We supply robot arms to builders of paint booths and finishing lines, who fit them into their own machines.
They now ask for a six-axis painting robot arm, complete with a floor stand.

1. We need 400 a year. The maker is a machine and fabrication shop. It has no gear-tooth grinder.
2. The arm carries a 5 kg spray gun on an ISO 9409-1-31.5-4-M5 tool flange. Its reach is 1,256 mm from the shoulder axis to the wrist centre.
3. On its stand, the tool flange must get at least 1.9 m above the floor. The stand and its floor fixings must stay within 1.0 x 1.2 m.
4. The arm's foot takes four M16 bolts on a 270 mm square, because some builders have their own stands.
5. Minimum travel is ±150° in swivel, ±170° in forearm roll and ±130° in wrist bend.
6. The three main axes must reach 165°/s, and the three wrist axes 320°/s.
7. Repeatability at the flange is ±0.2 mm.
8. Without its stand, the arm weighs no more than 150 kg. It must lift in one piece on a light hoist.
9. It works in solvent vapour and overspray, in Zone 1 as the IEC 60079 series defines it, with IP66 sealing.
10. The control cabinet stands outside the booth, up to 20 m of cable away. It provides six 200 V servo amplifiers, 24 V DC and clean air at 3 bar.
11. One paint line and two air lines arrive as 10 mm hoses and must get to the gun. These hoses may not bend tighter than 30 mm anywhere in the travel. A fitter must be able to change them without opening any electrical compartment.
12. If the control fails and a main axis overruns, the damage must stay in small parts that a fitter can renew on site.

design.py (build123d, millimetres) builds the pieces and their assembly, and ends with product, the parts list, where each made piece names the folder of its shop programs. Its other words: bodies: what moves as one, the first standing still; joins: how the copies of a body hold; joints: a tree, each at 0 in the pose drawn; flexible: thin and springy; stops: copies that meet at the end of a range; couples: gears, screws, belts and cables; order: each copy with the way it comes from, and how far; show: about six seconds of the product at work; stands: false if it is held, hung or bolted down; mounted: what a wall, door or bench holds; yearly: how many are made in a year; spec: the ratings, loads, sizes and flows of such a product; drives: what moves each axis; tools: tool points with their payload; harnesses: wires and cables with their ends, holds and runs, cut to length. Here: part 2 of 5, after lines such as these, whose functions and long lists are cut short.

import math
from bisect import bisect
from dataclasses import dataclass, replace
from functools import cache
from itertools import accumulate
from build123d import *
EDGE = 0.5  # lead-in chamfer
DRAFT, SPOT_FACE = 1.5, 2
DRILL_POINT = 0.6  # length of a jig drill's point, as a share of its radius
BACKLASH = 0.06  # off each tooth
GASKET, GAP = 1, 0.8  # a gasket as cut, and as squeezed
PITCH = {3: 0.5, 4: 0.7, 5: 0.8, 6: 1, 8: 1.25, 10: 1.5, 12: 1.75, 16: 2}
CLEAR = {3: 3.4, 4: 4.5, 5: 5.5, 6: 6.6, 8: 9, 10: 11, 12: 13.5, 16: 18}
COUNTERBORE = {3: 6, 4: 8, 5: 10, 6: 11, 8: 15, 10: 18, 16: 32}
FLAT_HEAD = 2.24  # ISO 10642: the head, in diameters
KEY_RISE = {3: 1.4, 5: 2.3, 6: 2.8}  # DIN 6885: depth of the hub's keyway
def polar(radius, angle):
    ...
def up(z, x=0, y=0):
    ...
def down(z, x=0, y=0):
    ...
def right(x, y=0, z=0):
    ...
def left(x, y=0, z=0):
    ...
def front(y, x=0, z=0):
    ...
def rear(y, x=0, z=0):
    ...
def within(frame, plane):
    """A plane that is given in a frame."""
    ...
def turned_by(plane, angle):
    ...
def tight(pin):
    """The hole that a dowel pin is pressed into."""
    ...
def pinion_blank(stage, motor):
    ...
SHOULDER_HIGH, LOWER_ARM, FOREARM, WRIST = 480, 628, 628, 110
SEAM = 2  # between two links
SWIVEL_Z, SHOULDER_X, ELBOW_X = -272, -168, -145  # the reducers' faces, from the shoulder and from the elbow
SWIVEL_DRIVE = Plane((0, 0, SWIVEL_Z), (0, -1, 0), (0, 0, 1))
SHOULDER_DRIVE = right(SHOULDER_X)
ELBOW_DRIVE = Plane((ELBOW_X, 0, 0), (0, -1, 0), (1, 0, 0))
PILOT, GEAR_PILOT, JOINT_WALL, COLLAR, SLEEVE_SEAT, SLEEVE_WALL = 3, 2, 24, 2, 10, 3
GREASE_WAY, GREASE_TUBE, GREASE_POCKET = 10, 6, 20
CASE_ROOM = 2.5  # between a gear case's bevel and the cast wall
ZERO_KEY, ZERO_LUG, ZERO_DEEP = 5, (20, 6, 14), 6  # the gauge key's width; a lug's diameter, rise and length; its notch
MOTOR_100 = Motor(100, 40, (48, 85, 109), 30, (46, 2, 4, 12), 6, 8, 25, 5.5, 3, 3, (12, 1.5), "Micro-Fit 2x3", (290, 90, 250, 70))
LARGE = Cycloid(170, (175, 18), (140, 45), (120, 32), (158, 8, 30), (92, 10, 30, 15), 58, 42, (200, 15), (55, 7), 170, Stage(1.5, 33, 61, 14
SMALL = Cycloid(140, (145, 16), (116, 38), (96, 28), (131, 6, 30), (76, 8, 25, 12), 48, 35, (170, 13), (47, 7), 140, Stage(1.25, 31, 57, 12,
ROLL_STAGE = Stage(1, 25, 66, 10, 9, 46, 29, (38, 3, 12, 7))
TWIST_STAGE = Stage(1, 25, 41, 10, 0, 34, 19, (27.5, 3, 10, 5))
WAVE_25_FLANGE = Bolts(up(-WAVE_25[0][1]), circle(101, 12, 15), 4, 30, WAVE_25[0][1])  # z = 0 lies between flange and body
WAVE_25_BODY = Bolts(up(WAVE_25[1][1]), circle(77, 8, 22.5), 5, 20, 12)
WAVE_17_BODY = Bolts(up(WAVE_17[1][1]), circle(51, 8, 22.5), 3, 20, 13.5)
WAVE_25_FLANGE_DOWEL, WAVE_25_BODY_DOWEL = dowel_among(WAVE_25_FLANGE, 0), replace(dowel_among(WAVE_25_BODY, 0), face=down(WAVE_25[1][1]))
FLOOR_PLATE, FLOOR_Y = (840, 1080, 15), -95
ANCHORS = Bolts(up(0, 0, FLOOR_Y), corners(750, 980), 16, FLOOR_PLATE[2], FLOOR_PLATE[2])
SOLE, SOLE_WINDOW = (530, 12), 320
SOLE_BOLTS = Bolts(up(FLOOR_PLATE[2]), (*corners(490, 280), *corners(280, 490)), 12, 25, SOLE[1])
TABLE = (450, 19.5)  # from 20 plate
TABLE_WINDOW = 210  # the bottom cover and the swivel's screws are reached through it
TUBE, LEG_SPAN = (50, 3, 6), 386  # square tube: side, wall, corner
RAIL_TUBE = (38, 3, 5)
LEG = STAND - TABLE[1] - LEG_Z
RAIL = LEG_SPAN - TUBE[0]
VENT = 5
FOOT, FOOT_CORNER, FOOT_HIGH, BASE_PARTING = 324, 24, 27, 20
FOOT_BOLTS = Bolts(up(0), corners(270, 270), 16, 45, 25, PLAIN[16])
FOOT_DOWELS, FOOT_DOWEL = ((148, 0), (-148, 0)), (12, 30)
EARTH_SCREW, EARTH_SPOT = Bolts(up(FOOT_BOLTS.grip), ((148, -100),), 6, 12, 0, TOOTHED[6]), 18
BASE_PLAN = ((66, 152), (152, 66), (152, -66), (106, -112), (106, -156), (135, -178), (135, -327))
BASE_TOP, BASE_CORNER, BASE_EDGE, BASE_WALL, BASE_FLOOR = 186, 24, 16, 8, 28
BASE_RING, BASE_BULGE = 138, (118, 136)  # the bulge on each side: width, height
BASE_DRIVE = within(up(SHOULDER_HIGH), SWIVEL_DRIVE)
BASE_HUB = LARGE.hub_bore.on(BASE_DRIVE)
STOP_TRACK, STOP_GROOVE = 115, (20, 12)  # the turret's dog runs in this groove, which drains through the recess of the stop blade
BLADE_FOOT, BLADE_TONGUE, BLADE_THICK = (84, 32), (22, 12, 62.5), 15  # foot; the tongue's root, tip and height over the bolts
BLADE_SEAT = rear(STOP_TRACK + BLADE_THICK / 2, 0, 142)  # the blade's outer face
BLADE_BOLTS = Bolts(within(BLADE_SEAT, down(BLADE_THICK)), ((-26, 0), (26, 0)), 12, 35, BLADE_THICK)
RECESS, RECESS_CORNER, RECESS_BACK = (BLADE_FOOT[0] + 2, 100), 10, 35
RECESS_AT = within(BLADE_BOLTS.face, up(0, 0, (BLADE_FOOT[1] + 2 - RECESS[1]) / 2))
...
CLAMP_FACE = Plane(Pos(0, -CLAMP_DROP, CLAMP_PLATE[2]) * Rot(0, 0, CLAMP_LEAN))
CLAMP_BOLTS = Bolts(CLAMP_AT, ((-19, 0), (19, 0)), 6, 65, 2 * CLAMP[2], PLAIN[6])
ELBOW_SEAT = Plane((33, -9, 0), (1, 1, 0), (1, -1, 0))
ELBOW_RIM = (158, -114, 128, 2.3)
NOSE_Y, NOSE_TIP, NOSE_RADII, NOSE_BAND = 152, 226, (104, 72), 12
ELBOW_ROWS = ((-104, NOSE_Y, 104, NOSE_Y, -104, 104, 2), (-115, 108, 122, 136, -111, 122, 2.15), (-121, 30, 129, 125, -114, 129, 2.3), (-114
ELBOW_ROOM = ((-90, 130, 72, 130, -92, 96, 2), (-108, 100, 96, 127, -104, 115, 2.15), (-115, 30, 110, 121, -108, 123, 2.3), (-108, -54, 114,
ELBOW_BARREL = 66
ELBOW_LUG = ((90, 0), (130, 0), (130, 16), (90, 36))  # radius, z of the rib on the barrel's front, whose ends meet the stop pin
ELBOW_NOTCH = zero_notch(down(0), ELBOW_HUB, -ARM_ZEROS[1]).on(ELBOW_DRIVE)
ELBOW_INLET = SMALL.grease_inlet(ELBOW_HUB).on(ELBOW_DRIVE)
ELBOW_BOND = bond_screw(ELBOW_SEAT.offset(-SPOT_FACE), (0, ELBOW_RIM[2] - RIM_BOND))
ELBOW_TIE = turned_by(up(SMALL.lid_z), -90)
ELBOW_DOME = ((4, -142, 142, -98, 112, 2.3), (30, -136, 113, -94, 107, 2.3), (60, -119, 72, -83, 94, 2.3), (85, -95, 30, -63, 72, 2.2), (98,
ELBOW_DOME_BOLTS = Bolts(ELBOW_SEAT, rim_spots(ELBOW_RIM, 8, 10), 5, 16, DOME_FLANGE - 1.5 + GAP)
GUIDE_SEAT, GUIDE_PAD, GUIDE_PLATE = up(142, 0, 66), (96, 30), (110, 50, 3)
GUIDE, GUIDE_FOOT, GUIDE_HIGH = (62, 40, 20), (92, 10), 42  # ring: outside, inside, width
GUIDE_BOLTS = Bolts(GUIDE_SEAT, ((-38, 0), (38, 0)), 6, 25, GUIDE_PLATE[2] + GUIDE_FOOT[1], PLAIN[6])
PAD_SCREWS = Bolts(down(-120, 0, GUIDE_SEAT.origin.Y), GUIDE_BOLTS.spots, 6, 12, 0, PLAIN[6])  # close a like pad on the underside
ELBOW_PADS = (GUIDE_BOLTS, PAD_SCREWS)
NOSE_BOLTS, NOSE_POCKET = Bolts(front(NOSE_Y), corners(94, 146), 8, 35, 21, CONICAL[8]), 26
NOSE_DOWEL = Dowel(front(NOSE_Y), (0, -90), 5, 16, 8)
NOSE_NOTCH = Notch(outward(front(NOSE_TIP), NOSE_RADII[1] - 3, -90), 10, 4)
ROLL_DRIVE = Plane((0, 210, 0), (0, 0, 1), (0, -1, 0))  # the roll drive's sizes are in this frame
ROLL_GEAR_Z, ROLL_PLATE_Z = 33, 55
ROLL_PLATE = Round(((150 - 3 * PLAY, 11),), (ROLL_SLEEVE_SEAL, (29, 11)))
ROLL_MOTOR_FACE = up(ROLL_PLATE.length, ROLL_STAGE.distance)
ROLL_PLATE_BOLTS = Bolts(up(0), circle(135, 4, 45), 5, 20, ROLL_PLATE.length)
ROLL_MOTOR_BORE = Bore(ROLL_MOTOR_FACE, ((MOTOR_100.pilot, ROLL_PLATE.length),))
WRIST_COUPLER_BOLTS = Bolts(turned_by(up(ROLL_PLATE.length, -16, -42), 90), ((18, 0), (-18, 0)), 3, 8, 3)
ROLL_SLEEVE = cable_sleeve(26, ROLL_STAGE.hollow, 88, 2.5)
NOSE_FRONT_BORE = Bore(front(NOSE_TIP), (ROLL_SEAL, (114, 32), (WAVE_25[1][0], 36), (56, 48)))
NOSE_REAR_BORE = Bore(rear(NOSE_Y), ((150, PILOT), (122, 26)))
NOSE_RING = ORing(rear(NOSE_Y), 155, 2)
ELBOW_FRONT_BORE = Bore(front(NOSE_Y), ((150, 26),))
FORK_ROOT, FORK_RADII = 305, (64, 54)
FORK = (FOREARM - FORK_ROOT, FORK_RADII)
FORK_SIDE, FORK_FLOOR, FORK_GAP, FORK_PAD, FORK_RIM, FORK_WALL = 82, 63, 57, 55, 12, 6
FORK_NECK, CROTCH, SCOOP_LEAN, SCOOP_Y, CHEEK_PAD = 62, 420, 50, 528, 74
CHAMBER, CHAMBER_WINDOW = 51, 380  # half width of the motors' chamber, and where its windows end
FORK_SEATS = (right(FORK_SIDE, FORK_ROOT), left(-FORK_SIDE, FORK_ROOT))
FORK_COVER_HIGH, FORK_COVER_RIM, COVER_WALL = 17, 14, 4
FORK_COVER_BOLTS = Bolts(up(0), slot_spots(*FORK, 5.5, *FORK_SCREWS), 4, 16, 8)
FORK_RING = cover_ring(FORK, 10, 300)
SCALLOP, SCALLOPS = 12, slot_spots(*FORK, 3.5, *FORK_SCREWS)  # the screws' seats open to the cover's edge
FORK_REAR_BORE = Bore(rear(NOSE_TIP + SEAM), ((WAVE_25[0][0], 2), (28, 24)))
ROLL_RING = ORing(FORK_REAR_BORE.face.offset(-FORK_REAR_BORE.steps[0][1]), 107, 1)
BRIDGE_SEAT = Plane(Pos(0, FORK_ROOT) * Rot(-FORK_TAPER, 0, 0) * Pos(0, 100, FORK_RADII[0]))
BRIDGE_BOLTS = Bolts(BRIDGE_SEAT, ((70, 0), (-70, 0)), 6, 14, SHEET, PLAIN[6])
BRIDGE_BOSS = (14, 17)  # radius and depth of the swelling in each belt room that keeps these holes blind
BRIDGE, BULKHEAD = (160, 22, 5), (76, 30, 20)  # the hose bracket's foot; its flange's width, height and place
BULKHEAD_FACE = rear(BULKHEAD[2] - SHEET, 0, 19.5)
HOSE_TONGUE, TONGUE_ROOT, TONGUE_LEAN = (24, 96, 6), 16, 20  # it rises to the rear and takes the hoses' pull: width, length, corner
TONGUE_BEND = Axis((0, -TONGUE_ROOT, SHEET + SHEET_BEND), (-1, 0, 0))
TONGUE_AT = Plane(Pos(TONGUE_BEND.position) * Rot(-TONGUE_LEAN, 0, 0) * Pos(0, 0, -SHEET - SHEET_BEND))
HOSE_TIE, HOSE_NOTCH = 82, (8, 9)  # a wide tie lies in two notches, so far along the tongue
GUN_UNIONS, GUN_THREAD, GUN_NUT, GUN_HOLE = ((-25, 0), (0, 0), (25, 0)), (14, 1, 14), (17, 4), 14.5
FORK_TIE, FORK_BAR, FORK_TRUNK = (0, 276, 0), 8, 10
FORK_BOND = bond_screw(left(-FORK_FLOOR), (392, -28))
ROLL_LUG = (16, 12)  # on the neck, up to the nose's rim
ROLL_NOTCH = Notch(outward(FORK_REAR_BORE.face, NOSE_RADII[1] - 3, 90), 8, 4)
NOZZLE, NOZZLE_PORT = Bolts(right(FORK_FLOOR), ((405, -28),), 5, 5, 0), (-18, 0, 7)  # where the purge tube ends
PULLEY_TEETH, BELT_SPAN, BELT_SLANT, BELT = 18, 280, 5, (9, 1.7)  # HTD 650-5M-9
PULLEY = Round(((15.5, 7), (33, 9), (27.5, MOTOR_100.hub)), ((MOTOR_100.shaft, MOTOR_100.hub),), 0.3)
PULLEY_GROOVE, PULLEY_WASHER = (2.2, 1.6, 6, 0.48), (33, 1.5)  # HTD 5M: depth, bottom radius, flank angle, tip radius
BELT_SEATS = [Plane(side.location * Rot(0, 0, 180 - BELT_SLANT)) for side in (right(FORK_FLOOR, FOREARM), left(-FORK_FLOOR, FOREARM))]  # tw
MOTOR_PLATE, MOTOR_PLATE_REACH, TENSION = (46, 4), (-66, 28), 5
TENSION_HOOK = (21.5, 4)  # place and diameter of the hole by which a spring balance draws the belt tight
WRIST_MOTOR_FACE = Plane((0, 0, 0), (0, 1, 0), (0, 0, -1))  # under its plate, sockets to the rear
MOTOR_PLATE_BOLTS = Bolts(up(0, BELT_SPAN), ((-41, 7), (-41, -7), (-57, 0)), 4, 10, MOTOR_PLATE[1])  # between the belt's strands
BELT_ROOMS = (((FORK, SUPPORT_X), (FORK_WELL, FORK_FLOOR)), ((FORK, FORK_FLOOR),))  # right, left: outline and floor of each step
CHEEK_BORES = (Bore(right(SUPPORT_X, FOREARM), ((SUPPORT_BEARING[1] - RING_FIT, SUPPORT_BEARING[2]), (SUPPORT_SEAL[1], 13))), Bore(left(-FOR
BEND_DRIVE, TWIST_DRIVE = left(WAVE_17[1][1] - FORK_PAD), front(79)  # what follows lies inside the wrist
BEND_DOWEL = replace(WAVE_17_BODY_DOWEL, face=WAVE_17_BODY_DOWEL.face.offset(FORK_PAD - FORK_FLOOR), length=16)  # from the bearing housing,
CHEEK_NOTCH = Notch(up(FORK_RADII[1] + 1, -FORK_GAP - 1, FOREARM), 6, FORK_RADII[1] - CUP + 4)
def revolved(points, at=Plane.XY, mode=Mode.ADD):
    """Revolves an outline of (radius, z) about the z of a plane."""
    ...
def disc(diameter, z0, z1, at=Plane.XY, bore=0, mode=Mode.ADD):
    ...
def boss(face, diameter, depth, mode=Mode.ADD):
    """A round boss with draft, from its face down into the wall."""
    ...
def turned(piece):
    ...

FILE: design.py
def bored(bore):
    points, top = [(0, 0)], 0
    for d, depth in bore.steps:
        points += [(d / 2 + EDGE, -top), (d / 2, -top - EDGE)] if (d, top) in bore.mouths() else [(d / 2, -top)]
        points.append((d / 2, -depth))
        top = depth
    revolved([*points, (0, -top)], bore.face, Mode.SUBTRACT)


def grooved(ring):
    extrude(ring.face * Face(ring.line(-ring.width / 2), [ring.line(ring.width / 2)]), ring.depth, dir=-ring.face.z_dir, mode=Mode.SUBTRACT)


def holes(face, spots, *steps):
    """Holes square to a face; each step is (diameter, from z, to z)."""
    rim = [p for d, z0, z1 in steps for p in ((d / 2, 0, z0), (d / 2, 0, z1))]
    drill = Solid.revolve(Face(Wire.make_polygon([(0, 0, steps[0][1]), *rim, (0, 0, steps[-1][2])])), 360, Axis.Z)
    add([face.location * Pos(x, y) * drill for x, y in spots], mode=Mode.SUBTRACT)


def tapped(bolts, through=None):
    """Threads are drawn plain, at their major diameter."""
    blind = ((bolts.d, 0, -bolts.thread), (bolts.d - PITCH[bolts.d], -bolts.thread, -bolts.drilled))
    holes(bolts.face, bolts.spots, *(((bolts.d, 0, -through),) if through else blind))


def cleared(bolts, counterbore=0, across=None):
    """Clearance holes, with a counterbore that reaches so far above the heads' seat."""
    seat = ((across or COUNTERBORE[bolts.d], bolts.grip, bolts.grip + counterbore),) if counterbore else ()
    holes(bolts.face, bolts.spots, (CLEAR[bolts.d], 0, bolts.grip), *seat)


def pinned(dowel, through=None):
    """The hole that a dowel is pressed into."""
    holes(dowel.face, [dowel.spot], (tight(dowel.d), 0, -(through or dowel.deep)))


def slipped(dowel):
    """The hole that it slips into."""
    holes(dowel.face, [dowel.spot], (dowel.d, 0, dowel.length - dowel.deep + 1))


def notched(notch):
    extrude(notch.face * slot(notch.length, (ZERO_KEY / 2,) * 2), notch.deep, dir=-notch.face.z_dir, mode=Mode.SUBTRACT)


def ported(port):
    plug = port.plug
    thread, way, deep = plug.d / 2, (plug.d - PITCH[plug.d]) / 2, max(port.deep, plug.drilled)
    revolved([(0, 1), (thread, 1), (thread, -plug.thread), (way, -plug.thread), (way, -deep), (0, -deep - DRILL_POINT * way)], port.face, Mode.SUBTRACT)


def zero_lug(notch, length):
    boss(within(notch.face, up(0, ZERO_LUG[1] - ZERO_LUG[0] / 2 - 2)), ZERO_LUG[0], length)


def punched(bolts, diameter=None):
    """The holes of a set of screws, in the sketch of a flat piece."""
    with Locations(*bolts.spots):
        Circle((diameter or CLEAR[bolts.d]) / 2, mode=Mode.SUBTRACT)


def slot(length, radii, inset=0):
    """A tapered slot from the origin along +x."""
    angle = math.degrees(math.acos((radii[0] - radii[1]) / length))
    (ax, ay), (bx, by) = (polar(r - inset, angle) for r in radii)
    return Face(Wire([Edge.make_three_point_arc((ax, ay), (inset - radii[0], 0), (ax, -ay)), Edge.make_line((ax, -ay), (length + bx, -by)),
                      Edge.make_three_point_arc((length + bx, -by), (length + radii[1] - inset, 0), (length + bx, by)), Edge.make_line((length + bx, by), (ax, ay))]))


def section(row, draft=DRAFT):
    """A superellipse on a chord in the parting plane. Both halves lean in from there by the draft."""
    ax, ay, bx, by, low, high, n = row
    a, b, edges = Vector(ax, ay), Vector(bx, by), []
    middle, across, half = (a + b) / 2, (b - a).normalized(), (b - a).length / 2
    for height in (high, low):
        lean = math.tan(math.radians(draft)) * abs(height)
        turns = [k * math.pi / 400 for k in range(401)]
        rise = [abs(math.sin(t)) ** (2 / n) if 0 < k < 400 else 0 for k, t in enumerate(turns)]
        fine = [complex((half - lean * r) * math.copysign(abs(math.cos(t)) ** (2 / n), math.cos(t)), height * r) for t, r in zip(turns, rise)]
        run = [0, *accumulate(abs(q - p) for p, q in zip(fine, fine[1:]))]
        spots = [(bisect(run, s := run[-1] * k / 12) - 1, s) for k in range(1, 12)]
        points = [fine[0], *(fine[i] + (fine[i + 1] - fine[i]) * (s - run[i]) / (run[i + 1] - run[i]) for i, s in spots), fine[-1]]
        ways = [(across * -lean + Vector(0, 0, way * height)).normalized() * min(run[-1] / 12, abs(height)) for way in (1, -1)]
        edges.append(Edge.make_spline([middle + across * p.real + Vector(0, 0, p.imag) for p in points], ways, parameters=list(range(13)), scale=False))
    return Wire(edges)


def even(rows, count):
    """Rows at even steps, on curves that pass through the given ones and never overshoot them."""
    steps = [max(math.dist(a[:2], b[:2]), math.dist(a[2:4], b[2:4]), abs(a[5] - b[5])) for a, b in zip(rows, rows[1:])]
    rates = [[(v - u) / h for u, v in zip(a, b)] for a, b, h in zip(rows, rows[1:], steps)]
    slopes = [rates[0], *([2 * p * q / (p + q) if p * q > 0 else 0 for p, q in zip(a, b)] for a, b in zip(rates, rates[1:])), rates[-1]]
    out = []
    for i in range(count):
        s, k = i * sum(steps) / (count - 1), 0
        while k < len(steps) - 1 and s > steps[k]:
            s, k = s - steps[k], k + 1
        t, h = s / steps[k], steps[k]
        out.append([(1 + 2 * t) * (1 - t) ** 2 * a + t * (1 - t) ** 2 * h * p + t * t * (3 - 2 * t) * b + t * t * (t - 1) * h * q for a, b, p, q in zip(rows[k], rows[k + 1], slopes[k], slopes[k + 1])])
    return out


def lofted(rows, parting=Plane.XY, draft=DRAFT, count=18, mode=Mode.ADD):
    add(Solid.make_loft([parting * section(row, draft) for row in even(rows, count)]), mode=mode)


def rim_row(seat, rim, parting, depth, inset=0):
    """A housing's section that lies so deep under its dome's seat."""
    half, low, high, n = rim
    a, b = (parting.to_local_coords(seat.from_local_coords((way * (half - inset), 0, -depth))) for way in (-1, 1))
    return a.X, a.Y, b.X, b.Y, low + inset, high - inset, n


def rim_face(rim, inset=0, z=0):
    half, low, high, n = rim
    return Face(front(0) * section((inset - half, -z, half - inset, -z, low + inset, high - inset, n)))


def tooth_gaps(module, teeth):
    """What the hob takes from a blank: 20 degree involute, with a tooth on +x."""
    pitch, pressure = module * teeth / 2, math.radians(20)
    base, root, tip = pitch * math.cos(pressure), pitch - 1.25 * module, pitch + 1.1 * module

    def half_gap(r):
        roll = math.acos(min(base / r, 1))
        return math.degrees((math.pi * module / 2 + BACKLASH) / (2 * pitch) + math.tan(roll) - roll - math.tan(pressure) + pressure)

    foot = max(base, root + 0.3 * module)
    flanks = [[polar(r, way * half_gap(r)) for r in (foot, (foot + pitch) / 2, pitch, (pitch + tip) / 2, tip)] for way in (1, -1)]
    gap = Face(Wire([Edge.make_spline([Vector(p) for p in flanks[0]]), Edge.make_line(flanks[0][-1], flanks[1][-1]),
                     Edge.make_spline([Vector(p) for p in flanks[1]]), Edge.make_three_point_arc(flanks[1][0], (root, 0), flanks[0][0])]))
    return [Rot(0, 0, 360 * (k + 0.5) / teeth) * gap for k in range(teeth)]


def keyway(motor):
    Box(motor.shaft / 2 + KEY_RISE[motor.key], motor.key, motor.hub, align=(Align.MIN, Align.CENTER, Align.MIN), mode=Mode.SUBTRACT)


def tie_bar(at, trunk, bar, span):
    """Left standing in a room: a bar from wall to wall along x, with a tongue beside the harness, which runs along z. The tie is caught between the bar and the tongue's cross head."""
    root = within(at, up(-TIE_TONGUE, 0, (trunk + bar) / 2))
    head = TIE_TONGUE + (TIE_SEAT + bar) / 2
    disc(bar, -span, span, within(root, right(0)), mode=Mode.SUBTRACT)
    disc(bar - 1, 0, head, root, mode=Mode.SUBTRACT)
    disc(bar, -bar, bar, within(root, right(0, 0, head)), mode=Mode.SUBTRACT)


def bond_boss(screw):
    """Left standing in a room, with the stock that is faced off."""
    disc(BOND_SPOT - 4, -3 * SPOT_FACE, SPOT_FACE, Plane(screw.places()[0]), mode=Mode.SUBTRACT)


def bond_lug(screw):
    """The same on a lug, which reaches in from a housing's rim."""
    face = turned_by(Plane(screw.places(SPOT_FACE)[0]), math.copysign(90, screw.spots[0][1]))
    extrude(face * slot(BOND_SPOT, (BOND_SPOT / 2 - 2,) * 2), 16, dir=-face.z_dir, mode=Mode.SUBTRACT)


def round_piece(piece):
    with BuildPart() as part:
        turned(piece)
    return part.part


# ================================================================ floor plate and pedestal
def make_floor_plate():
    with BuildPart() as plate:
        with BuildSketch(ANCHORS.face):
            RectangleRounded(*FLOOR_PLATE[:2], 5)
        extrude(amount=FLOOR_PLATE[2])
        chamfer(plate.edges().group_by(Axis.Z)[-1], EDGE)
        cleared(ANCHORS)
        tapped(SOLE_BOLTS, through=FLOOR_PLATE[2])
    return plate.part


def make_pedestal_sole():
    with BuildPart() as sole:
        with BuildSketch():
            RectangleRounded(SOLE[0], SOLE[0], 10)
            RectangleRounded(SOLE_WINDOW, SOLE_WINDOW, 20, mode=Mode.SUBTRACT)
        extrude(amount=SOLE[1])
        chamfer(sole.edges().group_by(Axis.Z)[-1], EDGE)
        cleared(cover_bolts(SOLE_BOLTS))
    return sole.part


def make_pedestal_top():
    with BuildPart() as table:
        with BuildSketch():
            RectangleRounded(TABLE[0], TABLE[0], 10)
            Circle(TABLE_WINDOW / 2, mode=Mode.SUBTRACT)
        extrude(amount=-TABLE[1])
        chamfer(table.faces().filter_by(Axis.Z).edges(), EDGE)
        tapped(FOOT_BOLTS, through=TABLE[1])
        holes(up(0), FOOT_DOWELS, (tight(FOOT_DOWEL[0]), 0, -TABLE[1]))
    return table.part


def square_tube(size, length):
    side, wall, corner = size
    with BuildPart() as tube:
        with BuildSketch():
            RectangleRounded(side, side, corner)
            RectangleRounded(side - 2 * wall, side - 2 * wall, corner - wall, mode=Mode.SUBTRACT)
        extrude(amount=length)
        holes(right(side / 2), [(0, length / 2)], (VENT, 0, -wall))  # vents the tube while it is welded
    return tube.part


def make_pedestal_leg():
    return square_tube(TUBE, LEG)


def make_pedestal_rail():
    return square_tube(RAIL_TUBE, RAIL)


# ================================================================ base
def base_plan(inset=0):
    with BuildSketch(mode=Mode.PRIVATE) as plan:
        Polygon(*[(-x, y) for x, y in BASE_PLAN], *BASE_PLAN[::-1], align=None)
        fillet(plan.vertices(), BASE_CORNER)
        if inset:
            offset(amount=-inset)
    return plan.sketch.face()


def base_bulge(inset=0):
    with BuildPart(mode=Mode.PRIVATE) as bulge:
        with BuildSketch(up(BASE_PARTING + inset)):
            RectangleRounded(FOOT - 2 - 2 * inset, BASE_BULGE[0] - 2 * inset, 20 - inset)
        extrude(amount=BASE_BULGE[1] - BASE_PARTING - 2 * inset, taper=DRAFT)
        fillet(bulge.edges().group_by(Axis.Z)[-1], 8 - inset / 2)
    return bulge.part


@cache
def base_skin():
    with BuildPart() as skin:
        extrude(up(BASE_PARTING) * base_plan(), BASE_TOP - BASE_PARTING, taper=DRAFT)
        fillet(skin.edges().group_by(Axis.Z)[-1], BASE_EDGE)
        with BuildSketch(up(BASE_PARTING), down(BASE_PARTING), mode=Mode.PRIVATE) as foot:
            RectangleRounded(FOOT, FOOT, FOOT_CORNER)
        for face, high in zip(foot.sketch.faces(), (FOOT_HIGH - BASE_PARTING, BASE_PARTING)):
            extrude(face, high, taper=2 * DRAFT)
        revolved([(0, 0), (BASE_RING - 6, 0), (BASE_RING, -6), (BASE_RING + 2, -36), (0, -36)], BASE_HUB.face)
        boss(LID_SEAT, LID_PAD, BASE_EDGE)
        add(base_bulge())
        with BuildSketch(up(BLADE_SEAT.origin.Z - BLADE_FOOT[1] / 2 + 3, 0, BLADE_BOLTS.face.origin.Y + 4)):
            Rectangle(RECESS[0] - 10, FOOT / 2, align=(Align.CENTER, Align.MIN))
        extrude(amount=RECESS[1], taper=-DRAFT, mode=Mode.SUBTRACT)  # the blade's recess, with its stock
    return skin.part


@cache
def base_room():
    ceiling = BASE_TOP - BASE_WALL - 2
    with BuildPart() as room:
        extrude(up(BASE_FLOOR) * base_plan(BASE_WALL), ceiling - BASE_FLOOR, taper=DRAFT)
        fillet(room.edges().group_by(Axis.Z)[-1], BASE_WALL)
        split(bisect_by=ENTRY_SEAT.offset(-BASE_WALL), keep=Keep.BOTTOM)
        add(base_bulge(BASE_WALL))
        boss(within(BASE_DRIVE, LARGE.hub_back), LARGE.joint_seal[0], 20, Mode.SUBTRACT)
        for seat, (wide, high, _) in ((ENTRY_SEAT, ENTRY_PLATE), (SIDE_SEAT, SIDE_PLATE)):
            with BuildSketch(seat):
                RectangleRounded(wide + PAD_RIM, high + 2 * PAD_RIM, WINDOW_CORNER / 2)
            extrude(amount=-ENTRY_WALL, mode=Mode.SUBTRACT)
        with BuildSketch(RECESS_AT.offset(-RECESS_BACK)):
            RectangleRounded(RECESS[0] + 2 * BASE_WALL, RECESS[1] + 2 * BASE_WALL, RECESS_CORNER + BASE_WALL)
        extrude(amount=FOOT / 2, mode=Mode.SUBTRACT)
        disc(RELIEF_SPOT + 8, 5, -RELIEF_WALL, RELIEF_SEAT, mode=Mode.SUBTRACT)
        bond_boss(BASE_BOND)
        tie_bar(Plane(BASE_TIE, (1, 0, 0), (0, 1, 0)), TRUNK, TIE_BAR, FOOT / 2)
    return room.part


def make_base():
    with BuildPart() as base:
        add(base_skin())
        add(base_room(), mode=Mode.SUBTRACT)
        split(bisect_by=ENTRY_SEAT, keep=Keep.BOTTOM)
        with BuildSketch(SIDE_SEAT):
            RectangleRounded(SIDE_PLATE[0] + 2, SIDE_PLATE[1] + 2, WINDOW_CORNER)
        extrude(amount=BASE_WALL, mode=Mode.SUBTRACT)
        for seat, window in ((ENTRY_SEAT, ENTRY_WINDOW), (SIDE_SEAT, SIDE_WINDOW)):
            with BuildSketch(seat):
                RectangleRounded(*window, WINDOW_CORNER)
            extrude(amount=-ENTRY_WALL - 1, mode=Mode.SUBTRACT)
        for bore in (BASE_HUB, BOTTOM_BORE, LID_BORE):
            bored(bore)
        disc(2 * STOP_TRACK + STOP_GROOVE[0], 0, -STOP_GROOVE[1], BASE_HUB.face, 2 * STOP_TRACK - STOP_GROOVE[0], Mode.SUBTRACT)
        with BuildSketch(RECESS_AT):
            RectangleRounded(*RECESS, RECESS_CORNER)
        extrude(amount=FOOT / 2, mode=Mode.SUBTRACT)
        holes(RELIEF_SEAT, [(0, 0)], (RELIEF_SPOT, 5, 0), (RELIEF_THREAD[0], 0, -RELIEF_WALL))
        ported(BASE_DRAIN)
        notched(BASE_NOTCH)
        pinned(LARGE.output_dowel.on(BASE_DRIVE))
        cleared(LARGE.output_bolts.on(BASE_DRIVE), 3, LARGE.washer_seat)
        cleared(FOOT_BOLTS, 5)
        holes(down(0), FOOT_DOWELS, (FOOT_DOWEL[0], 0, -FOOT_DOWEL[1] / 2))
        holes(EARTH_SCREW.face, EARTH_SCREW.spots, (EARTH_SPOT, 0, 5))
        holes(BASE_BOND.face, BASE_BOND.spots, (BOND_SPOT, 0, 3))
        for bolts in (BOTTOM_BOLTS, LID_BOLTS, ENTRY_BOLTS, SIDE_BOLTS, EARTH_SCREW, BASE_BOND, BLADE_BOLTS):
            tapped(bolts)
    return base.part


def make_stop_blade():
    """The swivel's stop. Its tongue bears a stalled drive; in a crash it bends, and the blade is renewed from outside."""
    root, tip, high = BLADE_TONGUE
    side = ((root / 2, BLADE_FOOT[1] / 2), (tip / 2, high - STOP_GROOVE[1]), (tip / 2, high))
    with BuildPart() as blade:
        with BuildSketch() as outline:
            RectangleRounded(*BLADE_FOOT, RECESS_CORNER)
            Polygon(*side, *((-x, y) for x, y in side[::-1]), align=None)
            fillet(outline.vertices().filter_by(lambda v: abs(abs(v.X) - root / 2) < 0.1), 4)
            punched(BLADE_BOLTS)
        extrude(amount=BLADE_THICK)
    return blade.part


def round_plate(diameter, thickness, bolts, window=0):
    with BuildPart() as plate:
        with BuildSketch():
            Circle(diameter / 2)
            if window:
                Circle(window / 2, mode=Mode.SUBTRACT)
            punched(bolts)
        extrude(amount=thickness)
    return plate.part


def square_plate(size, thickness, bolts, window=None, corner=PLATE_CORNER):
    with BuildPart() as plate:
        with BuildSketch():
            RectangleRounded(*size[:2], corner)
            if window:
                RectangleRounded(*window, WINDOW_CORNER, mode=Mode.SUBTRACT)
            punched(bolts)
        extrude(amount=thickness)
    return plate.part


def make_bottom_cover():
    return round_plate(*BOTTOM_COVER, BOTTOM_BOLTS)


def make_bottom_gasket():
    return round_plate(BOTTOM_COVER[0], GASKET, BOTTOM_BOLTS, BOTTOM_BORE.steps[1][0] + 2)


def make_lid_gasket():
    return round_plate(LID_PAD, GASKET, LID_BOLTS, LID_BORE.steps[0][0] + 2)


def make_side_plate():
    return square_plate(SIDE_PLATE, SIDE_PLATE[2], SIDE_BOLTS)


def make_side_gasket():
    return square_plate(SIDE_PLATE, GASKET, SIDE_BOLTS, SIDE_WINDOW)


def make_entry_gasket():
    return square_plate(ENTRY_PLATE, GASKET, ENTRY_BOLTS, ENTRY_WINDOW)


def make_entry_plate():
    with BuildPart() as plate:
        add(square_plate(ENTRY_PLATE, ENTRY_PLATE[2], ENTRY_BOLTS))
        for spots, diameter in ((GLANDS, GLAND_THREAD[0]), (UNIONS, UNION_THREAD[0])):
            holes(up(0), spots, (diameter, 0, ENTRY_PLATE[2]))
    return plate.part


def lid_line():
    """The inside of the dished lid, from its middle to its rim."""
    with BuildLine(mode=Mode.PRIVATE) as line:
        FilletPolyline(*LID_FORM, radius=LID_BEND)
    return line.wire()


def make_lid():
    with BuildPart() as lid:
        with BuildSketch(Plane.XZ):
            add(Face(lid_line().offset_2d(LID_SHEET, side=Side.RIGHT)))
        revolve(axis=Axis.Z)
        holes(up(0), LID_BOLTS.spots, (CLEAR[LID_BOLTS.d], 0, -LID_SHEET))
    return lid.part


def angle_section(foot, high):
    """Sheet with one square bend; its outer corner is the origin."""
    with BuildSketch(mode=Mode.PRIVATE) as angle:
        Polygon((0, 0), (foot, 0), (foot, SHEET), (SHEET, SHEET), (SHEET, high), (0, high), align=None)
        fillet(angle.vertices().sort_by_distance((SHEET, SHEET))[0], SHEET_BEND)
        fillet(angle.vertices().sort_by_distance((0, 0))[0], SHEET_BEND + SHEET)
    return angle.sketch.face()


def make_connector_bracket():
    with BuildPart() as shelf:
        extrude(right(0) * angle_section(*SHELF[1:]), SHELF[0] / 2, both=True)
        for bolts in (BOARD_BOLTS, COUPLER_BOLTS, BATTERY_BOLTS):
            tapped(bolts, through=SHEET)
    return shelf.part


def tie_tongue():
    """The tie lies in a notch on each side, and can't creep off."""
    with BuildSketch(mode=Mode.PRIVATE) as tongue:
        Rectangle(2 * TIE_ARM[0], TIE_TONGUE, align=(Align.CENTER, Align.MIN))
        with Locations(*[(way * (TIE_WAIST + TIE_SEAT) / 2, TIE_TONGUE / 2) for way in (1, -1)]):
            Rectangle(TIE_SEAT, TIE_SEAT, mode=Mode.SUBTRACT)
    return tongue.sketch.face()


def make_tie_bracket():
    back, tongue = TIE_OFFSET + SHEET, tie_tongue()
    with BuildPart() as bracket:
        extrude(Plane((TIE_POST[1], back, 0), (0, -1, 0), (-1, 0, 0)) * angle_section(TIE_FOOT, TIE_HIGH), TIE_POST[1] - TIE_POST[0])
        with BuildSketch(rear(back, TIE_POST[1], TIE_HIGH)):
            Rectangle(TIE_ARM[0] - TIE_POST[1], TIE_ARM[1], align=(Align.MIN, Align.MAX))
            with Locations((-TIE_POST[1], 0)):
                add(tongue)
        extrude(amount=SHEET)
        cleared(TIE_BOLTS)
    return bracket.part


def make_encoder_board():
    with BuildPart() as board:
        with BuildSketch():
            Rectangle(*BOARD[:2])
            punched(BOARD_BOLTS, 3.2)
        extrude(amount=BOARD[2])
    return board.part


# ================================================================ turret and elbow housing, with their domes
@cache
def turret_skin():
    with BuildPart() as skin:
        lofted([*TURRET_ROWS, *(rim_row(TURRET_SEAT, TURRET_RIM, Plane.XZ, depth) for depth in (RIM_DEEP, -8))], Plane.XZ)
        disc(2 * NECK, 0, NECK_HIGH, up(SWIVEL_Z))
        disc(2 * SHOULDER_HUB, 0, BARREL_LONG, SHOULDER_DRIVE)
        for angle in SHOULDER_STOPS:
            z, y = polar(SHOULDER_TRACK, angle)
            with BuildSketch((front if y > 0 else rear)(y + math.copysign(10, y), LUG_X, z - (SHOULDER_STOP.bush[1] + LUG[1]) / 2)):
                RectangleRounded(*LUG, 4)
            extrude(amount=-abs(y), taper=-DRAFT)  # it ends inside the barrel, before its draft reaches the reducer's face
        zero_lug(TURRET_NOTCHES[1], ZERO_LUG[2])
        for pair in LIFT_HOLES:
            for place in pair.places():
                boss(Plane(place), LIFT_BOSS, pair.drilled)
        split(bisect_by=TURRET_SEAT, keep=Keep.BOTTOM)
    return skin.part


def motor_room(drive, at):
    """Round the motor's end of a gear case. It follows the case's bevel, so that the housing keeps its wall there."""
    with BuildPart() as room:
        with BuildSketch(within(at, drive.motor_face)):
            RectangleRounded(drive.motor.side + 7, drive.motor.side + 7, 10)
        extrude(amount=drive.body[1] - PILOT - 2 - drive.motor_face.origin.Z)
        if drive.bevel:
            split(bisect_by=within(at, drive.bevel_face).offset(CASE_ROOM), keep=Keep.BOTTOM)
    return room.part


def housing_room(rows, seat, rim, parting, drive, at, bond):
    with BuildPart() as room:
        lofted([*rows, rim_row(seat, rim, parting, RIM_DEEP - 2, RIM_WIDE - 6)], parting)
        extrude(seat * rim_face(rim, RIM_WIDE), RIM_DEEP, dir=-seat.z_dir)
        disc(drive.body[0] + 24, JOINT_WALL, JOINT_WALL + 40, at)
        add(motor_room(drive, at))
        pocket = turned_by(drive.grease_riser.on(at).face, 90)
        extrude(pocket * slot(GREASE_POCKET, (GREASE_POCKET / 2,) * 2), 40, dir=at.z_dir)
        bond_lug(bond)
    return room.part


@cache
def turret_room():
    with BuildPart() as room:
        add(housing_room(TURRET_ROOM, TURRET_SEAT, TURRET_RIM, Plane.XZ, LARGE, SHOULDER_DRIVE, TURRET_BOND))
        disc(2 * NECK - 28, JOINT_WALL, JOINT_WALL + 20, up(SWIVEL_Z))
        for place in DOG_BOLTS.on(DOG_AT).places():
            disc(20, 0, -DOG_BOLTS.drilled - 5, Plane(place), mode=Mode.SUBTRACT)
        for pair in LIFT_HOLES:
            for place in pair.places():
                disc(LIFT_BOSS - 2, 0, -pair.drilled - 7, Plane(place), mode=Mode.SUBTRACT)
    return room.part

def dog_pocket(inset=0):
    with BuildSketch(mode=Mode.PRIVATE) as pocket:
        SlotArc(Edge.make_circle(DOG_RADIUS, start_angle=-DOG_ARC, end_angle=DOG_ARC), DOG_WIDE - 2 * inset)
    return pocket.sketch.face()


def make_turret():
    with BuildPart() as turret:
        add(turret_skin())
        add(turret_room(), mode=Mode.SUBTRACT)
        for at in (SWIVEL_DRIVE, SHOULDER_DRIVE):
            bored(LARGE.housing_bore.on(at))
            grooved(LARGE.o_ring.on(at))
            tapped(LARGE.case_bolts.on(at))
            pinned(LARGE.case_dowel.on(at))
            ported(LARGE.grease_riser.on(at))
        for notch, inlet in zip(TURRET_NOTCHES, TURRET_INLETS):
            notched(notch)
            ported(inlet)
        extrude(DOG_AT * dog_pocket(), DOG_DEEP, dir=-DOG_AT.z_dir, mode=Mode.SUBTRACT)
        holes(TURRET_BOND.face, TURRET_BOND.spots, (BOND_SPOT, 0, 3))
        for bolts in (SHOULDER_DOME_BOLTS, TURRET_BOND, DOG_BOLTS.on(DOG_AT), *LIFT_HOLES):
            tapped(bolts)
    return turret.part


def make_stop_dog():
    """Each flank meets the stop blade squarely. The end of the pocket takes the thrust; the screws only keep the dog from tipping."""
    foot = dog_pocket(DOG_PLAY / 2)
    with BuildPart() as dog:
        extrude(foot, DOG_HIGH, dir=(0, 0, 1))
        for side in DOG_SIDES:
            split(bisect_by=side, keep=Keep.BOTTOM)
        extrude(foot, DOG_DEEP, dir=(0, 0, -1))
        fillet(dog.edges().filter_by(GeomType.LINE).filter_by(Plane.XY).group_by(Axis.Z)[0], DOG_ROOT)
        chamfer(dog.edges().group_by(Axis.Z)[0], EDGE)
        cleared(DOG_BOLTS, DOG_DEEP)
    return dog.part


def elbow_lug():
    """A sector in the drive's frame; each end lies where the stop pin's bush meets it."""
    with BuildPart(mode=Mode.PRIVATE) as lug:
        revolved(ELBOW_LUG)
        for angle, end in zip(ELBOW_STOPS, (front, rear)):
            pin = turned_by(Plane.XY, 90 - angle)
            split(bisect_by=within(pin, end(0)).offset(ELBOW_STOP.bush[1] / 2))
    return lug.part


@cache
def elbow_skin():
    with BuildPart() as skin:
        lofted([*ELBOW_ROWS, *(rim_row(ELBOW_SEAT, ELBOW_RIM, Plane.XY, depth) for depth in (RIM_DEEP - 4, -8))])
        disc(2 * ELBOW_HUB, 0, ELBOW_BARREL, Plane(ELBOW_DRIVE.location * Rot(0, 0, 90)))
        add(ELBOW_DRIVE * elbow_lug())
        zero_lug(ELBOW_NOTCH, ZERO_LUG[2])
        for bolts in ELBOW_PADS:
            with BuildSketch(bolts.face):
                SlotOverall(*GUIDE_PAD)
            extrude(amount=-40, taper=-4 * DRAFT)
        split(bisect_by=ELBOW_SEAT, keep=Keep.BOTTOM)
    return skin.part


@cache
def elbow_room():
    with BuildPart() as room:
        add(housing_room(ELBOW_ROOM, ELBOW_SEAT, ELBOW_RIM, Plane.XY, SMALL, ELBOW_DRIVE, ELBOW_BOND))
        for place in (*GUIDE_BOLTS.places(), *PAD_SCREWS.places()):
            disc(16, 0, -26, Plane(place), mode=Mode.SUBTRACT)
    return room.part


def make_elbow_housing():
    with BuildPart() as housing:
        add(elbow_skin())
        add(elbow_room(), mode=Mode.SUBTRACT)
        bored(SMALL.housing_bore.on(ELBOW_DRIVE))
        grooved(SMALL.o_ring.on(ELBOW_DRIVE))
        bored(ELBOW_FRONT_BORE)
        holes(ELBOW_BOND.face, ELBOW_BOND.spots, (BOND_SPOT, 0, 3))
        for bolts in (SMALL.case_bolts.on(ELBOW_DRIVE), ELBOW_DOME_BOLTS, NOSE_BOLTS, *ELBOW_PADS, ELBOW_BOND):
            tapped(bolts)
        pinned(SMALL.case_dowel.on(ELBOW_DRIVE))
        pinned(NOSE_DOWEL)
        ported(SMALL.grease_riser.on(ELBOW_DRIVE))
        ported(ELBOW_INLET)
        notched(ELBOW_NOTCH)
    return housing.part


@cache
def dome_skin(rim, rows):
    with BuildPart() as skin:
        loft([rim_face(rim), rim_face(rim, 1, DOME_FLANGE)])
        lofted([(u0, -z, u1, -z, low, high, n) for z, u0, u1, low, high, n in rows], front(0), draft=0)
    return skin.part


@cache
def dome_room(rows):
    """The wall is even, square to the skin: a section stands further in where the skin lies flatter"""
    top, inside = rows[-1][0], []
    for k, (z, u0, u1, low, high, n) in enumerate(rows):
        drop = DOME_WALL * (z / top) ** 2
        if z < DOME_FLANGE:
            z, walls = -1, [DOME_WALL] * 4
        elif z < top:
            below, above = rows[k - 1], rows[k + 1]
            leans = [abs(b - a) / (above[0] - below[0]) for a, b in zip(below[1:5], above[1:5])]
            z, walls = z - drop, [DOME_WALL * math.hypot(1, lean) - drop * lean for lean in leans]
        else:
            z, walls = z - drop, [0] * 4
        inside.append((u0 + walls[0], -z, u1 - walls[1], -z, low + walls[2], high - walls[3], n))
    with BuildPart() as room:
        lofted(inside, front(0), draft=0)
    return room.part


def cover_bolts(bolts, gasket=0):
    """A cover's screws, seen from the cover's own face."""
    return replace(bolts, face=up(0), grip=bolts.grip - gasket)


def drilled_cover(skin, room, bolts, counterbore):
    with BuildPart() as cover:
        add(skin)
        add(room, mode=Mode.SUBTRACT)
        cleared(bolts, counterbore)
    return cover.part


def cover_gasket(outside, inside, bolts):
    with BuildPart() as gasket:
        with BuildSketch():
            add(outside)
            add(inside, mode=Mode.SUBTRACT)
            punched(bolts)
        extrude(amount=GASKET, dir=(0, 0, 1))
    return gasket.part


def make_shoulder_dome():
    return drilled_cover(dome_skin(TURRET_RIM, SHOULDER_DOME), dome_room(SHOULDER_DOME), cover_bolts(SHOULDER_DOME_BOLTS, GAP), 30)


def make_elbow_dome():
    return drilled_cover(dome_skin(ELBOW_RIM, ELBOW_DOME), dome_room(ELBOW_DOME), cover_bolts(ELBOW_DOME_BOLTS, GAP), 30)


def make_shoulder_gasket():
    return cover_gasket(rim_face(TURRET_RIM, 1), rim_face(TURRET_RIM, RIM_WIDE - 2), SHOULDER_DOME_BOLTS)


def make_elbow_gasket():
    return cover_gasket(rim_face(ELBOW_RIM, 1), rim_face(ELBOW_RIM, RIM_WIDE - 2), ELBOW_DOME_BOLTS)


# ================================================================ lower arm
def arm_rows(wall=0):
    """With a wall: the room inside, whose round ends draw back too."""
    ends = [(min(s / -ARM_ROWS[0][0], 0) + max((s - LOWER_ARM) / (ARM_ROWS[-1][0] - LOWER_ARM), 0)) for s, *_ in ARM_ROWS]
    rows = [(s - wall * end, half - wall * math.sqrt(1 - end * end), low + wall, high - wall, n) for (s, half, low, high, n), end in zip(ARM_ROWS, ends)]
    return [(s, -half, s, half, low, high, n) for s, half, low, high, n in rows]


@cache
def arm_skin():
    with BuildPart() as skin:
        lofted(arm_rows(), ARM_PARTING, 2 * DRAFT, 44)
        for row, way in ((ARM_ROWS[0], -1), (ARM_ROWS[-1], 1)):
            split(bisect_by=Plane((ARM_PARTING.origin.X, 0, row[0]), z_dir=(-math.tan(math.radians(DRAFT)), 0, way)), keep=Keep.BOTTOM)
        for (_, at, radius), notch in zip(ARM_DRIVES, ARM_NOTCHES):
            parting = ARM_PARTING.origin.X - at.origin.X
            widest = radius - parting * math.tan(math.radians(DRAFT))
            revolved([(0, -SEAM), (radius, -SEAM), (widest, parting), (widest - 3, parting - 10), (radius - 40, parting - HUB_BACK), (0, parting - HUB_BACK)], at)
            zero_lug(notch, -parting - SEAM)  # it runs back to the parting
        extrude(ARM_SEAT * slot(*ARM_COVER), -30, taper=-ARM_LEAN - 2 * DRAFT)
        boss(HAND_SEAT, HAND_COVER[0], 10)
        for x, y in BOSS_SPOTS:
            boss(within(BOSS_SEAT, up(0, x, y)), BOSS, 12)
        for stop in ARM_STOPS:
            boss(stop.face.offset(SPOT_FACE), STOP_BOSS, 28)
        for seat, (wide, high) in ARM_PADS:
            with BuildSketch(left(ARM_PARTING.origin.X, seat.origin.Y - 3, seat.origin.Z)):
                RectangleRounded(40, high, 3, align=(Align.MIN, Align.CENTER))
            extrude(amount=wide, taper=DRAFT)
    return skin.part


def arm_windows():
    length, radii = ARM_COVER
    ends = (ARM_SEAT, turned_by(within(ARM_SEAT, up(0, length)), 180))
    return [end * slot(ARM_WINDOW, (radius, radius - 1), ARM_RIM) for end, radius in zip(ends, radii)]


@cache
def arm_room():
    with BuildPart() as room:
        lofted(arm_rows(ARM_WALL), ARM_PARTING, 2 * DRAFT, 44)
        split(bisect_by=ARM_SEAT.offset(-ARM_RIM - 2), keep=Keep.BOTTOM)
        extrude(ARM_SEAT.offset(-ARM_WALL) * slot(*ARM_COVER, ARM_RIM + 2), -25)
        for window in arm_windows():
            extrude(window, -32)
        disc(HAND_COVER[0], 0, -HAND_HOLE.steps[0][1], HAND_SEAT, mode=Mode.SUBTRACT)
        for drive, at, radius in ARM_DRIVES:
            disc(2 * radius - 10, 0, -drive.output[1] - drive.output_bolts.grip - SPOT_FACE, at, mode=Mode.SUBTRACT)
        for x, y in BOSS_SPOTS:
            disc(BOSS - 4, 0, -ACCESSORY_SCREWS.drilled - 6, within(BOSS_SEAT, up(0, x, y)), mode=Mode.SUBTRACT)
        for stop in ARM_STOPS:
            disc(STOP_BLOCK, 0, -stop.pin[1] - 12, stop.face, mode=Mode.SUBTRACT)
        for bolts, wall, floor in ((CLAMP_PLATE_BOLTS, 5, 8), (SPARE_SCREWS, 5, 8), (HAND_BOLTS, 4, 5)):
            for place in bolts.places():
                disc(bolts.d + 2 * wall, 0, -bolts.drilled - floor, Plane(place), mode=Mode.SUBTRACT)
        bond_boss(ARM_BOND)
        for spot in ARM_TIES:
            tie_bar(Plane(spot, (0, -1, 0), (0, 0, 1)), ARM_TRUNK, TIE_BAR, SHOULDER_HUB)
    return room.part


def make_lower_arm():
    with BuildPart() as arm:
        add(arm_skin())
        add(arm_room(), mode=Mode.SUBTRACT)
        for drive, at, _ in ARM_DRIVES:
            bored(drive.hub_bore.on(at))
            cleared(drive.output_bolts.on(at), 3, drive.washer_seat)
            pinned(drive.output_dowel.on(at))
        for seat, (wide, high) in ARM_PADS:
            with BuildSketch(seat):
                Rectangle(wide + 20, high + 6)
            extrude(amount=5, mode=Mode.SUBTRACT)
        for stop, notch, outlet in zip(ARM_STOPS, ARM_NOTCHES, ARM_OUTLETS):
            disc(STOP_SPOT, 0, SPOT_FACE, stop.face, mode=Mode.SUBTRACT)
            bored(stop.bore)
            notched(notch)
            ported(outlet)
        bored(HAND_HOLE)
        holes(ARM_BOND.face, ARM_BOND.spots, (BOND_SPOT, 0, 3))
        for bolts in (ARM_COVER_BOLTS, CLAMP_PLATE_BOLTS, ACCESSORY_SCREWS, SPARE_SCREWS, HAND_BOLTS, ARM_BOND):
            tapped(bolts)
    return arm.part


@cache
def cover_skin(outline, high):
    """A long cast cover with rounded edges."""
    with BuildPart() as skin:
        extrude(slot(*outline), high, taper=2 * DRAFT)
        fillet(skin.edges().group_by(Axis.Z)[-1], high / 2)
    return skin.part


@cache
def cover_room(outline, high, rim):
    with BuildPart() as room:
        extrude(slot(*outline, rim), high - COVER_WALL, taper=4 * DRAFT)
        fillet(room.edges().group_by(Axis.Z)[-1], 3)
    return room.part


def make_arm_cover():
    with BuildPart() as cover:
        add(drilled_cover(cover_skin(ARM_COVER, ARM_COVER_HIGH), cover_room(ARM_COVER, ARM_COVER_HIGH, ARM_RIM), cover_bolts(ARM_COVER_BOLTS), ARM_COVER_HIGH))
        grooved(ARM_RING)
    return cover.part


def make_hand_cover():
    thick, head = HAND_COVER[1], FLAT_HEAD * HAND_BOLTS.d / 2
    with BuildPart() as cover:
        add(round_plate(*HAND_COVER, HAND_BOLTS))
        for spot in HAND_BOLTS.spots:
            revolved([(0, 0), (head, 0), (0, -head)], up(thick, *spot), Mode.SUBTRACT)
    return cover.part


def make_hand_gasket():
    return round_plate(HAND_COVER[0], GASKET, HAND_BOLTS, HAND_HOLE.steps[0][0] + 2)


def stop_pin(stop):
    with BuildPart() as pin:
        turned(stop.blank)
        tapped(stop.puller)
    return pin.part


def make_shoulder_stop_pin():
    return stop_pin(SHOULDER_STOP)


def make_elbow_stop_pin():
    return stop_pin(ELBOW_STOP)


def make_clamp_plate():
    with BuildPart() as plate:
        with BuildSketch():
            with Locations((0, CLAMP_PAD[1] / 2)):
                RectangleRounded(*CLAMP_PLATE[:2], 4, align=(Align.CENTER, Align.MAX))
            punched(CLAMP_PLATE_BOLTS)
        extrude(amount=CLAMP_PLATE[2])
        tapped(replace(CLAMP_BOLTS, face=CLAMP_FACE), through=CLAMP_PLATE[2])
    return plate.part


def make_hose_clamp():
    with BuildPart() as half:
        with BuildSketch(rear(0)):
            RectangleRounded(CLAMP[0], CLAMP[2], 3, align=(Align.CENTER, Align.MIN))
            with Locations((0, CLAMP[2])):
                Circle(HOSE_BUNDLE / 2, mode=Mode.SUBTRACT)
        extrude(amount=CLAMP[1] / 2, both=True)
        holes(up(0), CLAMP_BOLTS.spots, (CLEAR[CLAMP_BOLTS.d], 0, CLAMP[2]))
    return half.part


def make_guide_plate():
    return square_plate(GUIDE_PLATE, GUIDE_PLATE[2], GUIDE_BOLTS)


def make_hose_guide():
    with BuildPart() as guide:
        with BuildSketch(rear(0)) as outline:
            Rectangle(*GUIDE_FOOT, align=(Align.CENTER, Align.MIN))
            Rectangle(GUIDE[1] + 4, GUIDE_HIGH, align=(Align.CENTER, Align.MIN))
            with Locations((0, GUIDE_HIGH)):
                Circle(GUIDE[0] / 2)
            fillet(outline.vertices().filter_by(lambda v: abs(abs(v.X) - GUIDE[1] / 2 - 2) < 0.1), 5)
            with Locations((0, GUIDE_HIGH)):
                Circle(GUIDE[1] / 2, mode=Mode.SUBTRACT)
        extrude(amount=GUIDE[2] / 2, both=True)
        holes(up(0), GUIDE_BOLTS.spots, (CLEAR[GUIDE_BOLTS.d], 0, GUIDE_FOOT[1]))
    return guide.part


# ================================================================ gearing of axes 1 to 4
def gear_case_plan(drive):
    with BuildSketch(mode=Mode.PRIVATE) as plan:
        Circle(drive.body[0] / 2 + 3)
        with Locations((drive.stage.distance, 0)):
            RectangleRounded(drive.motor.side + 2, drive.motor.side + 2, 8)
        fillet(plan.vertices().filter_by(lambda v: abs(math.hypot(v.X, v.Y) - drive.body[0] / 2 - 3) < 0.1 and v.X > 0), 11)
    return plan.sketch.face()


def gear_case(drive, tie):
    start = drive.gear_bore.face.origin.Z
    with BuildPart() as case:
        extrude(up(start) * gear_case_plan(drive), drive.lid_z - start)
        with BuildSketch(drive.motor_face):
            RectangleRounded(drive.motor.side + 2, drive.motor.side + 2, 8)
        extrude(amount=drive.lid_z - drive.motor_face.origin.Z)
        if drive.bevel:
            split(bisect_by=drive.bevel_face, keep=Keep.BOTTOM)
        bored(drive.gear_bore)
        bored(drive.pinion_bore)
        cleared(drive.lid_bolts, 30)
        tapped(drive.motor.bolts.on(drive.motor_face))
        ported(drive.grease_feed)
        tapped(TIE_BOLTS.on(tie))
    return case.part


def centre_gear(stage):
    with BuildPart() as gear:
        turned(stage.blank)
        extrude([up(stage.hub) * gap for gap in tooth_gaps(stage.module, stage.gear)], stage.width, dir=(0, 0, 1), mode=Mode.SUBTRACT)
        cleared(stage.bolts, stage.blank.length)
    return gear.part


def pinion(stage, motor):
    blank = pinion_blank(stage, motor)
    with BuildPart() as gear:
        turned(blank)
        extrude(tooth_gaps(stage.module, stage.pinion), blank.outside[0][1], dir=(0, 0, 1), mode=Mode.SUBTRACT)
        keyway(motor)
    return gear.part


def make_large_gear_case():
    return gear_case(LARGE, up(LARGE.lid_z))


def make_elbow_gear_case():
    return gear_case(SMALL, ELBOW_TIE)


def make_large_centre_gear():
    return centre_gear(LARGE.stage)


def make_elbow_centre_gear():
    return centre_gear(SMALL.stage)


def make_roll_centre_gear():
    return centre_gear(ROLL_STAGE)


def make_twist_centre_gear():
    return centre_gear(TWIST_STAGE)


def make_large_pinion():
    return pinion(LARGE.stage, LARGE.motor)


def make_elbow_pinion():
    return pinion(SMALL.stage, SMALL.motor)


def make_wrist_pinion():
    """For roll and twist. It passes the roll motor's seat, so that this motor comes out alone."""
    return pinion(TWIST_STAGE, MOTOR_100)


def make_large_sleeve():
    return round_piece(LARGE.tube)


def make_elbow_sleeve():
    return round_piece(SMALL.tube)


def make_roll_sleeve():
    return round_piece(ROLL_SLEEVE)


@cache
def nose_skin():
    length = NOSE_TIP - NOSE_Y
    with BuildPart() as skin:
        with BuildSketch(up(0, 0, NOSE_Y)) as half:
            Polygon((0, 0), (NOSE_RADII[0], 0), (NOSE_RADII[0] - 1, NOSE_BAND), (NOSE_RADII[1], length), (0, length), align=None)
            fillet(half.vertices().sort_by_distance((NOSE_RADII[0], NOSE_BAND))[0], 30)
        revolve(axis=Axis.Y)
    return skin.part


def make_nose():
    with BuildPart() as nose:
        add(nose_skin())
        for bore in (NOSE_FRONT_BORE, NOSE_REAR_BORE):
            bored(bore)
        grooved(NOSE_RING)
        cleared(NOSE_BOLTS, NOSE_TIP - NOSE_Y, NOSE_POCKET)
        cleared(WAVE_25_BODY.on(ROLL_DRIVE))
        tapped(ROLL_PLATE_BOLTS.on(ROLL_DRIVE.offset(ROLL_PLATE_Z)))
        pinned(WAVE_25_BODY_DOWEL.on(ROLL_DRIVE))
        slipped(NOSE_DOWEL)
        notched(NOSE_NOTCH)
    return nose.part


def make_roll_motor_plate():
    with BuildPart() as plate:
        turned(ROLL_PLATE)
        bored(ROLL_MOTOR_BORE)
        cleared(ROLL_PLATE_BOLTS)
        tapped(MOTOR_100.bolts.on(ROLL_MOTOR_FACE))
        tapped(TIE_BOLTS.on(up(ROLL_PLATE.length)), through=ROLL_PLATE.length)
        tapped(WRIST_COUPLER_BOLTS)
    return plate.part


# ================================================================ forearm
def fork_opening(grow=0):
    """The gap between the cheeks, with a scoop above and below its crotch."""
    for face in (up(0, 0, CROTCH - grow), down(0, 0, CROTCH - grow)):
        way = face.z_dir.Z
        with BuildSketch(face, mode=Mode.PRIVATE) as gap:
            with Locations((0, way * FOREARM / 2)):
                SlotOverall(FOREARM, 2 * (FORK_GAP + grow), rotation=90)
        extrude(gap.sketch.face(), FORK_RADII[0] + 5, taper=-DRAFT, mode=Mode.SUBTRACT)
        lean = polar(1, 90 + SCOOP_LEAN)
        disc(2 * (FORK_GAP + grow - 2), 40, 260, Plane((0, SCOOP_Y, 0), (1, 0, 0), (0, lean[0], way * lean[1])), mode=Mode.SUBTRACT)


@cache
def forearm_skin():
    with BuildPart() as skin:
        extrude(right(0, FORK_ROOT) * slot(*FORK), FORK_SIDE, both=True)
        disc(2 * FORK_NECK, NOSE_TIP + SEAM, FORK_ROOT, front(0))
        with BuildSketch(up(NOSE_RADII[1], 0, NOSE_TIP + SEAM)):
            RectangleRounded(ROLL_LUG[0], 2 * ROLL_LUG[1], 3)
        extrude(amount=-14, taper=-2 * DRAFT)
        split(bisect_by=FORK_REAR_BORE.face, keep=Keep.BOTTOM)
        fork_opening()
        for face in (right(-FORK_PAD, FOREARM), left(FORK_PAD, FOREARM)):
            revolved([(0, 3), (CHEEK_PAD / 2 - 1, 1), (CHEEK_PAD / 2 + 5, -5), (0, -5)], face)
    return skin.part


@cache
def forearm_room():
    with BuildPart() as room:
        extrude(right(0, FORK_ROOT) * slot(*FORK, FORK_WALL), CHAMBER, both=True)
        fork_opening(FORK_WALL)
        with BuildSketch(right(0, FORK_ROOT)) as window:
            add(slot(*FORK, FORK_RIM + 2))
            split(bisect_by=Plane.YZ.offset(CHAMBER_WINDOW - FORK_ROOT), keep=Keep.BOTTOM)
            fillet(window.vertices().group_by(Axis.X)[-1], 5)
        extrude(amount=FORK_FLOOR + 5, both=True)
        tie_bar(Plane(FORK_TIE, (0, 0, -1), (0, 1, 0)), FORK_TRUNK, FORK_BAR, FORK_RADII[0])
    return room.part


def belt_room(seat, outline):
    """The outline of a belt room, in its cover's seat."""
    radius, deep = BRIDGE_BOSS
    centre = tuple(seat.to_local_coords(BRIDGE_SEAT.offset(radius - deep).origin))[:2]
    with BuildSketch(mode=Mode.PRIVATE) as room:
        add(slot(*outline, FORK_RIM))
        with Locations(centre):
            Circle(radius, mode=Mode.SUBTRACT)
        fillet(room.vertices().sort_by_distance(centre)[:2], 12)
    return room.sketch.face()


def make_forearm():
    with BuildPart() as forearm:
        add(forearm_skin())
        add(forearm_room(), mode=Mode.SUBTRACT)
        disc(CHEEK_PAD + 10, -FORK_PAD, FORK_PAD, right(0, FOREARM), mode=Mode.SUBTRACT)
        for seat, steps, belt, bore in zip(FORK_SEATS, BELT_ROOMS, BELT_SEATS, CHEEK_BORES):
            for outline, floor in steps:
                extrude(seat * belt_room(seat, outline), FORK_SIDE - floor, dir=-seat.z_dir, mode=Mode.SUBTRACT)
            bored(bore)
            tapped(FORK_COVER_BOLTS.on(seat))
            tapped(MOTOR_PLATE_BOLTS.on(belt))
        bored(FORK_REAR_BORE)
        grooved(ROLL_RING)
        tapped(WAVE_25_FLANGE.on(ROLL_DRIVE))
        cleared(WAVE_17_BODY.on(within(up(0, 0, FOREARM), BEND_DRIVE)))
        tapped(BRIDGE_BOLTS)
        tapped(NOZZLE)
        tapped(FORK_BOND, through=FORK_FLOOR - CHAMBER)
        pinned(WAVE_25_FLANGE_DOWEL.on(ROLL_DRIVE))
        slipped(BEND_DOWEL.on(within(up(0, 0, FOREARM), BEND_DRIVE)))
        notched(ROLL_NOTCH)
        notched(CHEEK_NOTCH)
    return forearm.part


def make_fork_cover():
    with BuildPart() as cover:
        add(drilled_cover(cover_skin(FORK, FORK_COVER_HIGH), cover_room(FORK, FORK_COVER_HIGH, FORK_COVER_RIM), FORK_COVER_BOLTS, 0))
        holes(FORK_COVER_BOLTS.face, SCALLOPS, (SCALLOP, FORK_COVER_BOLTS.grip, FORK_COVER_HIGH))
        grooved(FORK_RING)
    return cover.part


def hose_tongue():
    wide, length, corner = HOSE_TONGUE
    with BuildSketch(mode=Mode.PRIVATE) as tongue:
        Rectangle(wide, length, align=(Align.CENTER, Align.MAX))
        fillet(tongue.vertices().group_by(Axis.Y)[0], corner)
        with Locations((wide / 2, -HOSE_TIE), (-wide / 2, -HOSE_TIE)):
            Rectangle(*HOSE_NOTCH, mode=Mode.SUBTRACT)
    return tongue.sketch.face()


def make_hose_bracket():
    """Bridges the fork's scoop. The gun hoses are tied to its tongue, and end in the unions on its flange."""
    wide, high, reach = BULKHEAD
    tongue = TONGUE_AT * hose_tongue()
    with BuildPart() as bracket:
        with BuildSketch():
            RectangleRounded(*BRIDGE)
            Rectangle(HOSE_TONGUE[0], TONGUE_ROOT, align=(Align.CENTER, Align.MAX))
            punched(BRIDGE_BOLTS)
        extrude(amount=SHEET)
        revolve(bracket.faces().sort_by(Axis.Y)[0], TONGUE_BEND, TONGUE_LEAN)
        extrude(tongue, SHEET, dir=TONGUE_AT.z_dir)
        extrude(Plane((0, reach, 0), (0, -1, 0), (-1, 0, 0)) * angle_section(reach, high), wide / 2, both=True)
        holes(BULKHEAD_FACE, GUN_UNIONS, (GUN_HOLE, 0, -SHEET))
    return bracket.part


def make_wrist_motor_plate():
    with BuildPart() as plate:
        with BuildSketch():
            with Locations((MOTOR_PLATE_REACH[0], 0)):
                RectangleRounded(MOTOR_PLATE_REACH[1] - MOTOR_PLATE_REACH[0], MOTOR_PLATE[0], 4, align=(Align.MIN, Align.CENTER))
            Circle(MOTOR_100.pilot / 2, mode=Mode.SUBTRACT)
            with Locations(*MOTOR_PLATE_BOLTS.spots):
                SlotCenterToCenter(TENSION, CLEAR[MOTOR_PLATE_BOLTS.d], mode=Mode.SUBTRACT)
            with Locations((TENSION_HOOK[0], 0)):
                Circle(TENSION_HOOK[1] / 2, mode=Mode.SUBTRACT)
        extrude(amount=MOTOR_PLATE[1])
        tapped(MOTOR_100.bolts.on(WRIST_MOTOR_FACE), through=MOTOR_PLATE[1])
    return plate.part

def pulley_outline(grow=0):
    """The HTD teeth: a round bottom, flared flanks and rounded tips."""
    deep, bottom, flank, tip = PULLEY_GROOVE
    rim = PULLEY.outside[2][0] / 2
    centre, along, across = Vector(rim - deep + bottom, 0), Vector(polar(1, flank)), Vector(polar(1, 90 + flank))
    start = centre + across * (bottom + tip)
    corner = start + along * (math.sqrt((rim - tip) ** 2 - start.dot(across) ** 2) - start.dot(along))  # centre of the tip radius
    bottom, tip, rim = bottom - grow, tip + grow, rim + grow
    with BuildLine(mode=Mode.PRIVATE) as tooth:
        side = Line(centre + across * bottom, corner - across * tip)
        edge = TangentArc(side @ 1, corner.normalized() * rim, tangent=along)
        mirror(about=Plane.XZ)
        ThreePointArc(side @ 0, centre - (bottom, 0), ((side @ 0).X, -(side @ 0).Y))
        RadiusArc(edge @ 1, Vector((edge @ 1).X, -(edge @ 1).Y).rotate(Axis.Z, 360 / PULLEY_TEETH), -rim)
    return Face(Wire([Rot(0, 0, 360 * k / PULLEY_TEETH) * edge for k in range(PULLEY_TEETH) for edge in tooth.edges()]))


def make_pulley():
    floor = PULLEY.outside[1][1]
    with BuildPart() as pulley:
        turned(PULLEY)
        with BuildSketch(up(floor)):
            Circle(PULLEY.outside[1][0])
            add(pulley_outline(), mode=Mode.SUBTRACT)
        extrude(amount=PULLEY.length - floor, mode=Mode.SUBTRACT)
        keyway(MOTOR_100)
    return pulley.part


def make_pulley_washer():
    return round_plate(*PULLEY_WASHER, MOTOR_100.end_bolt)
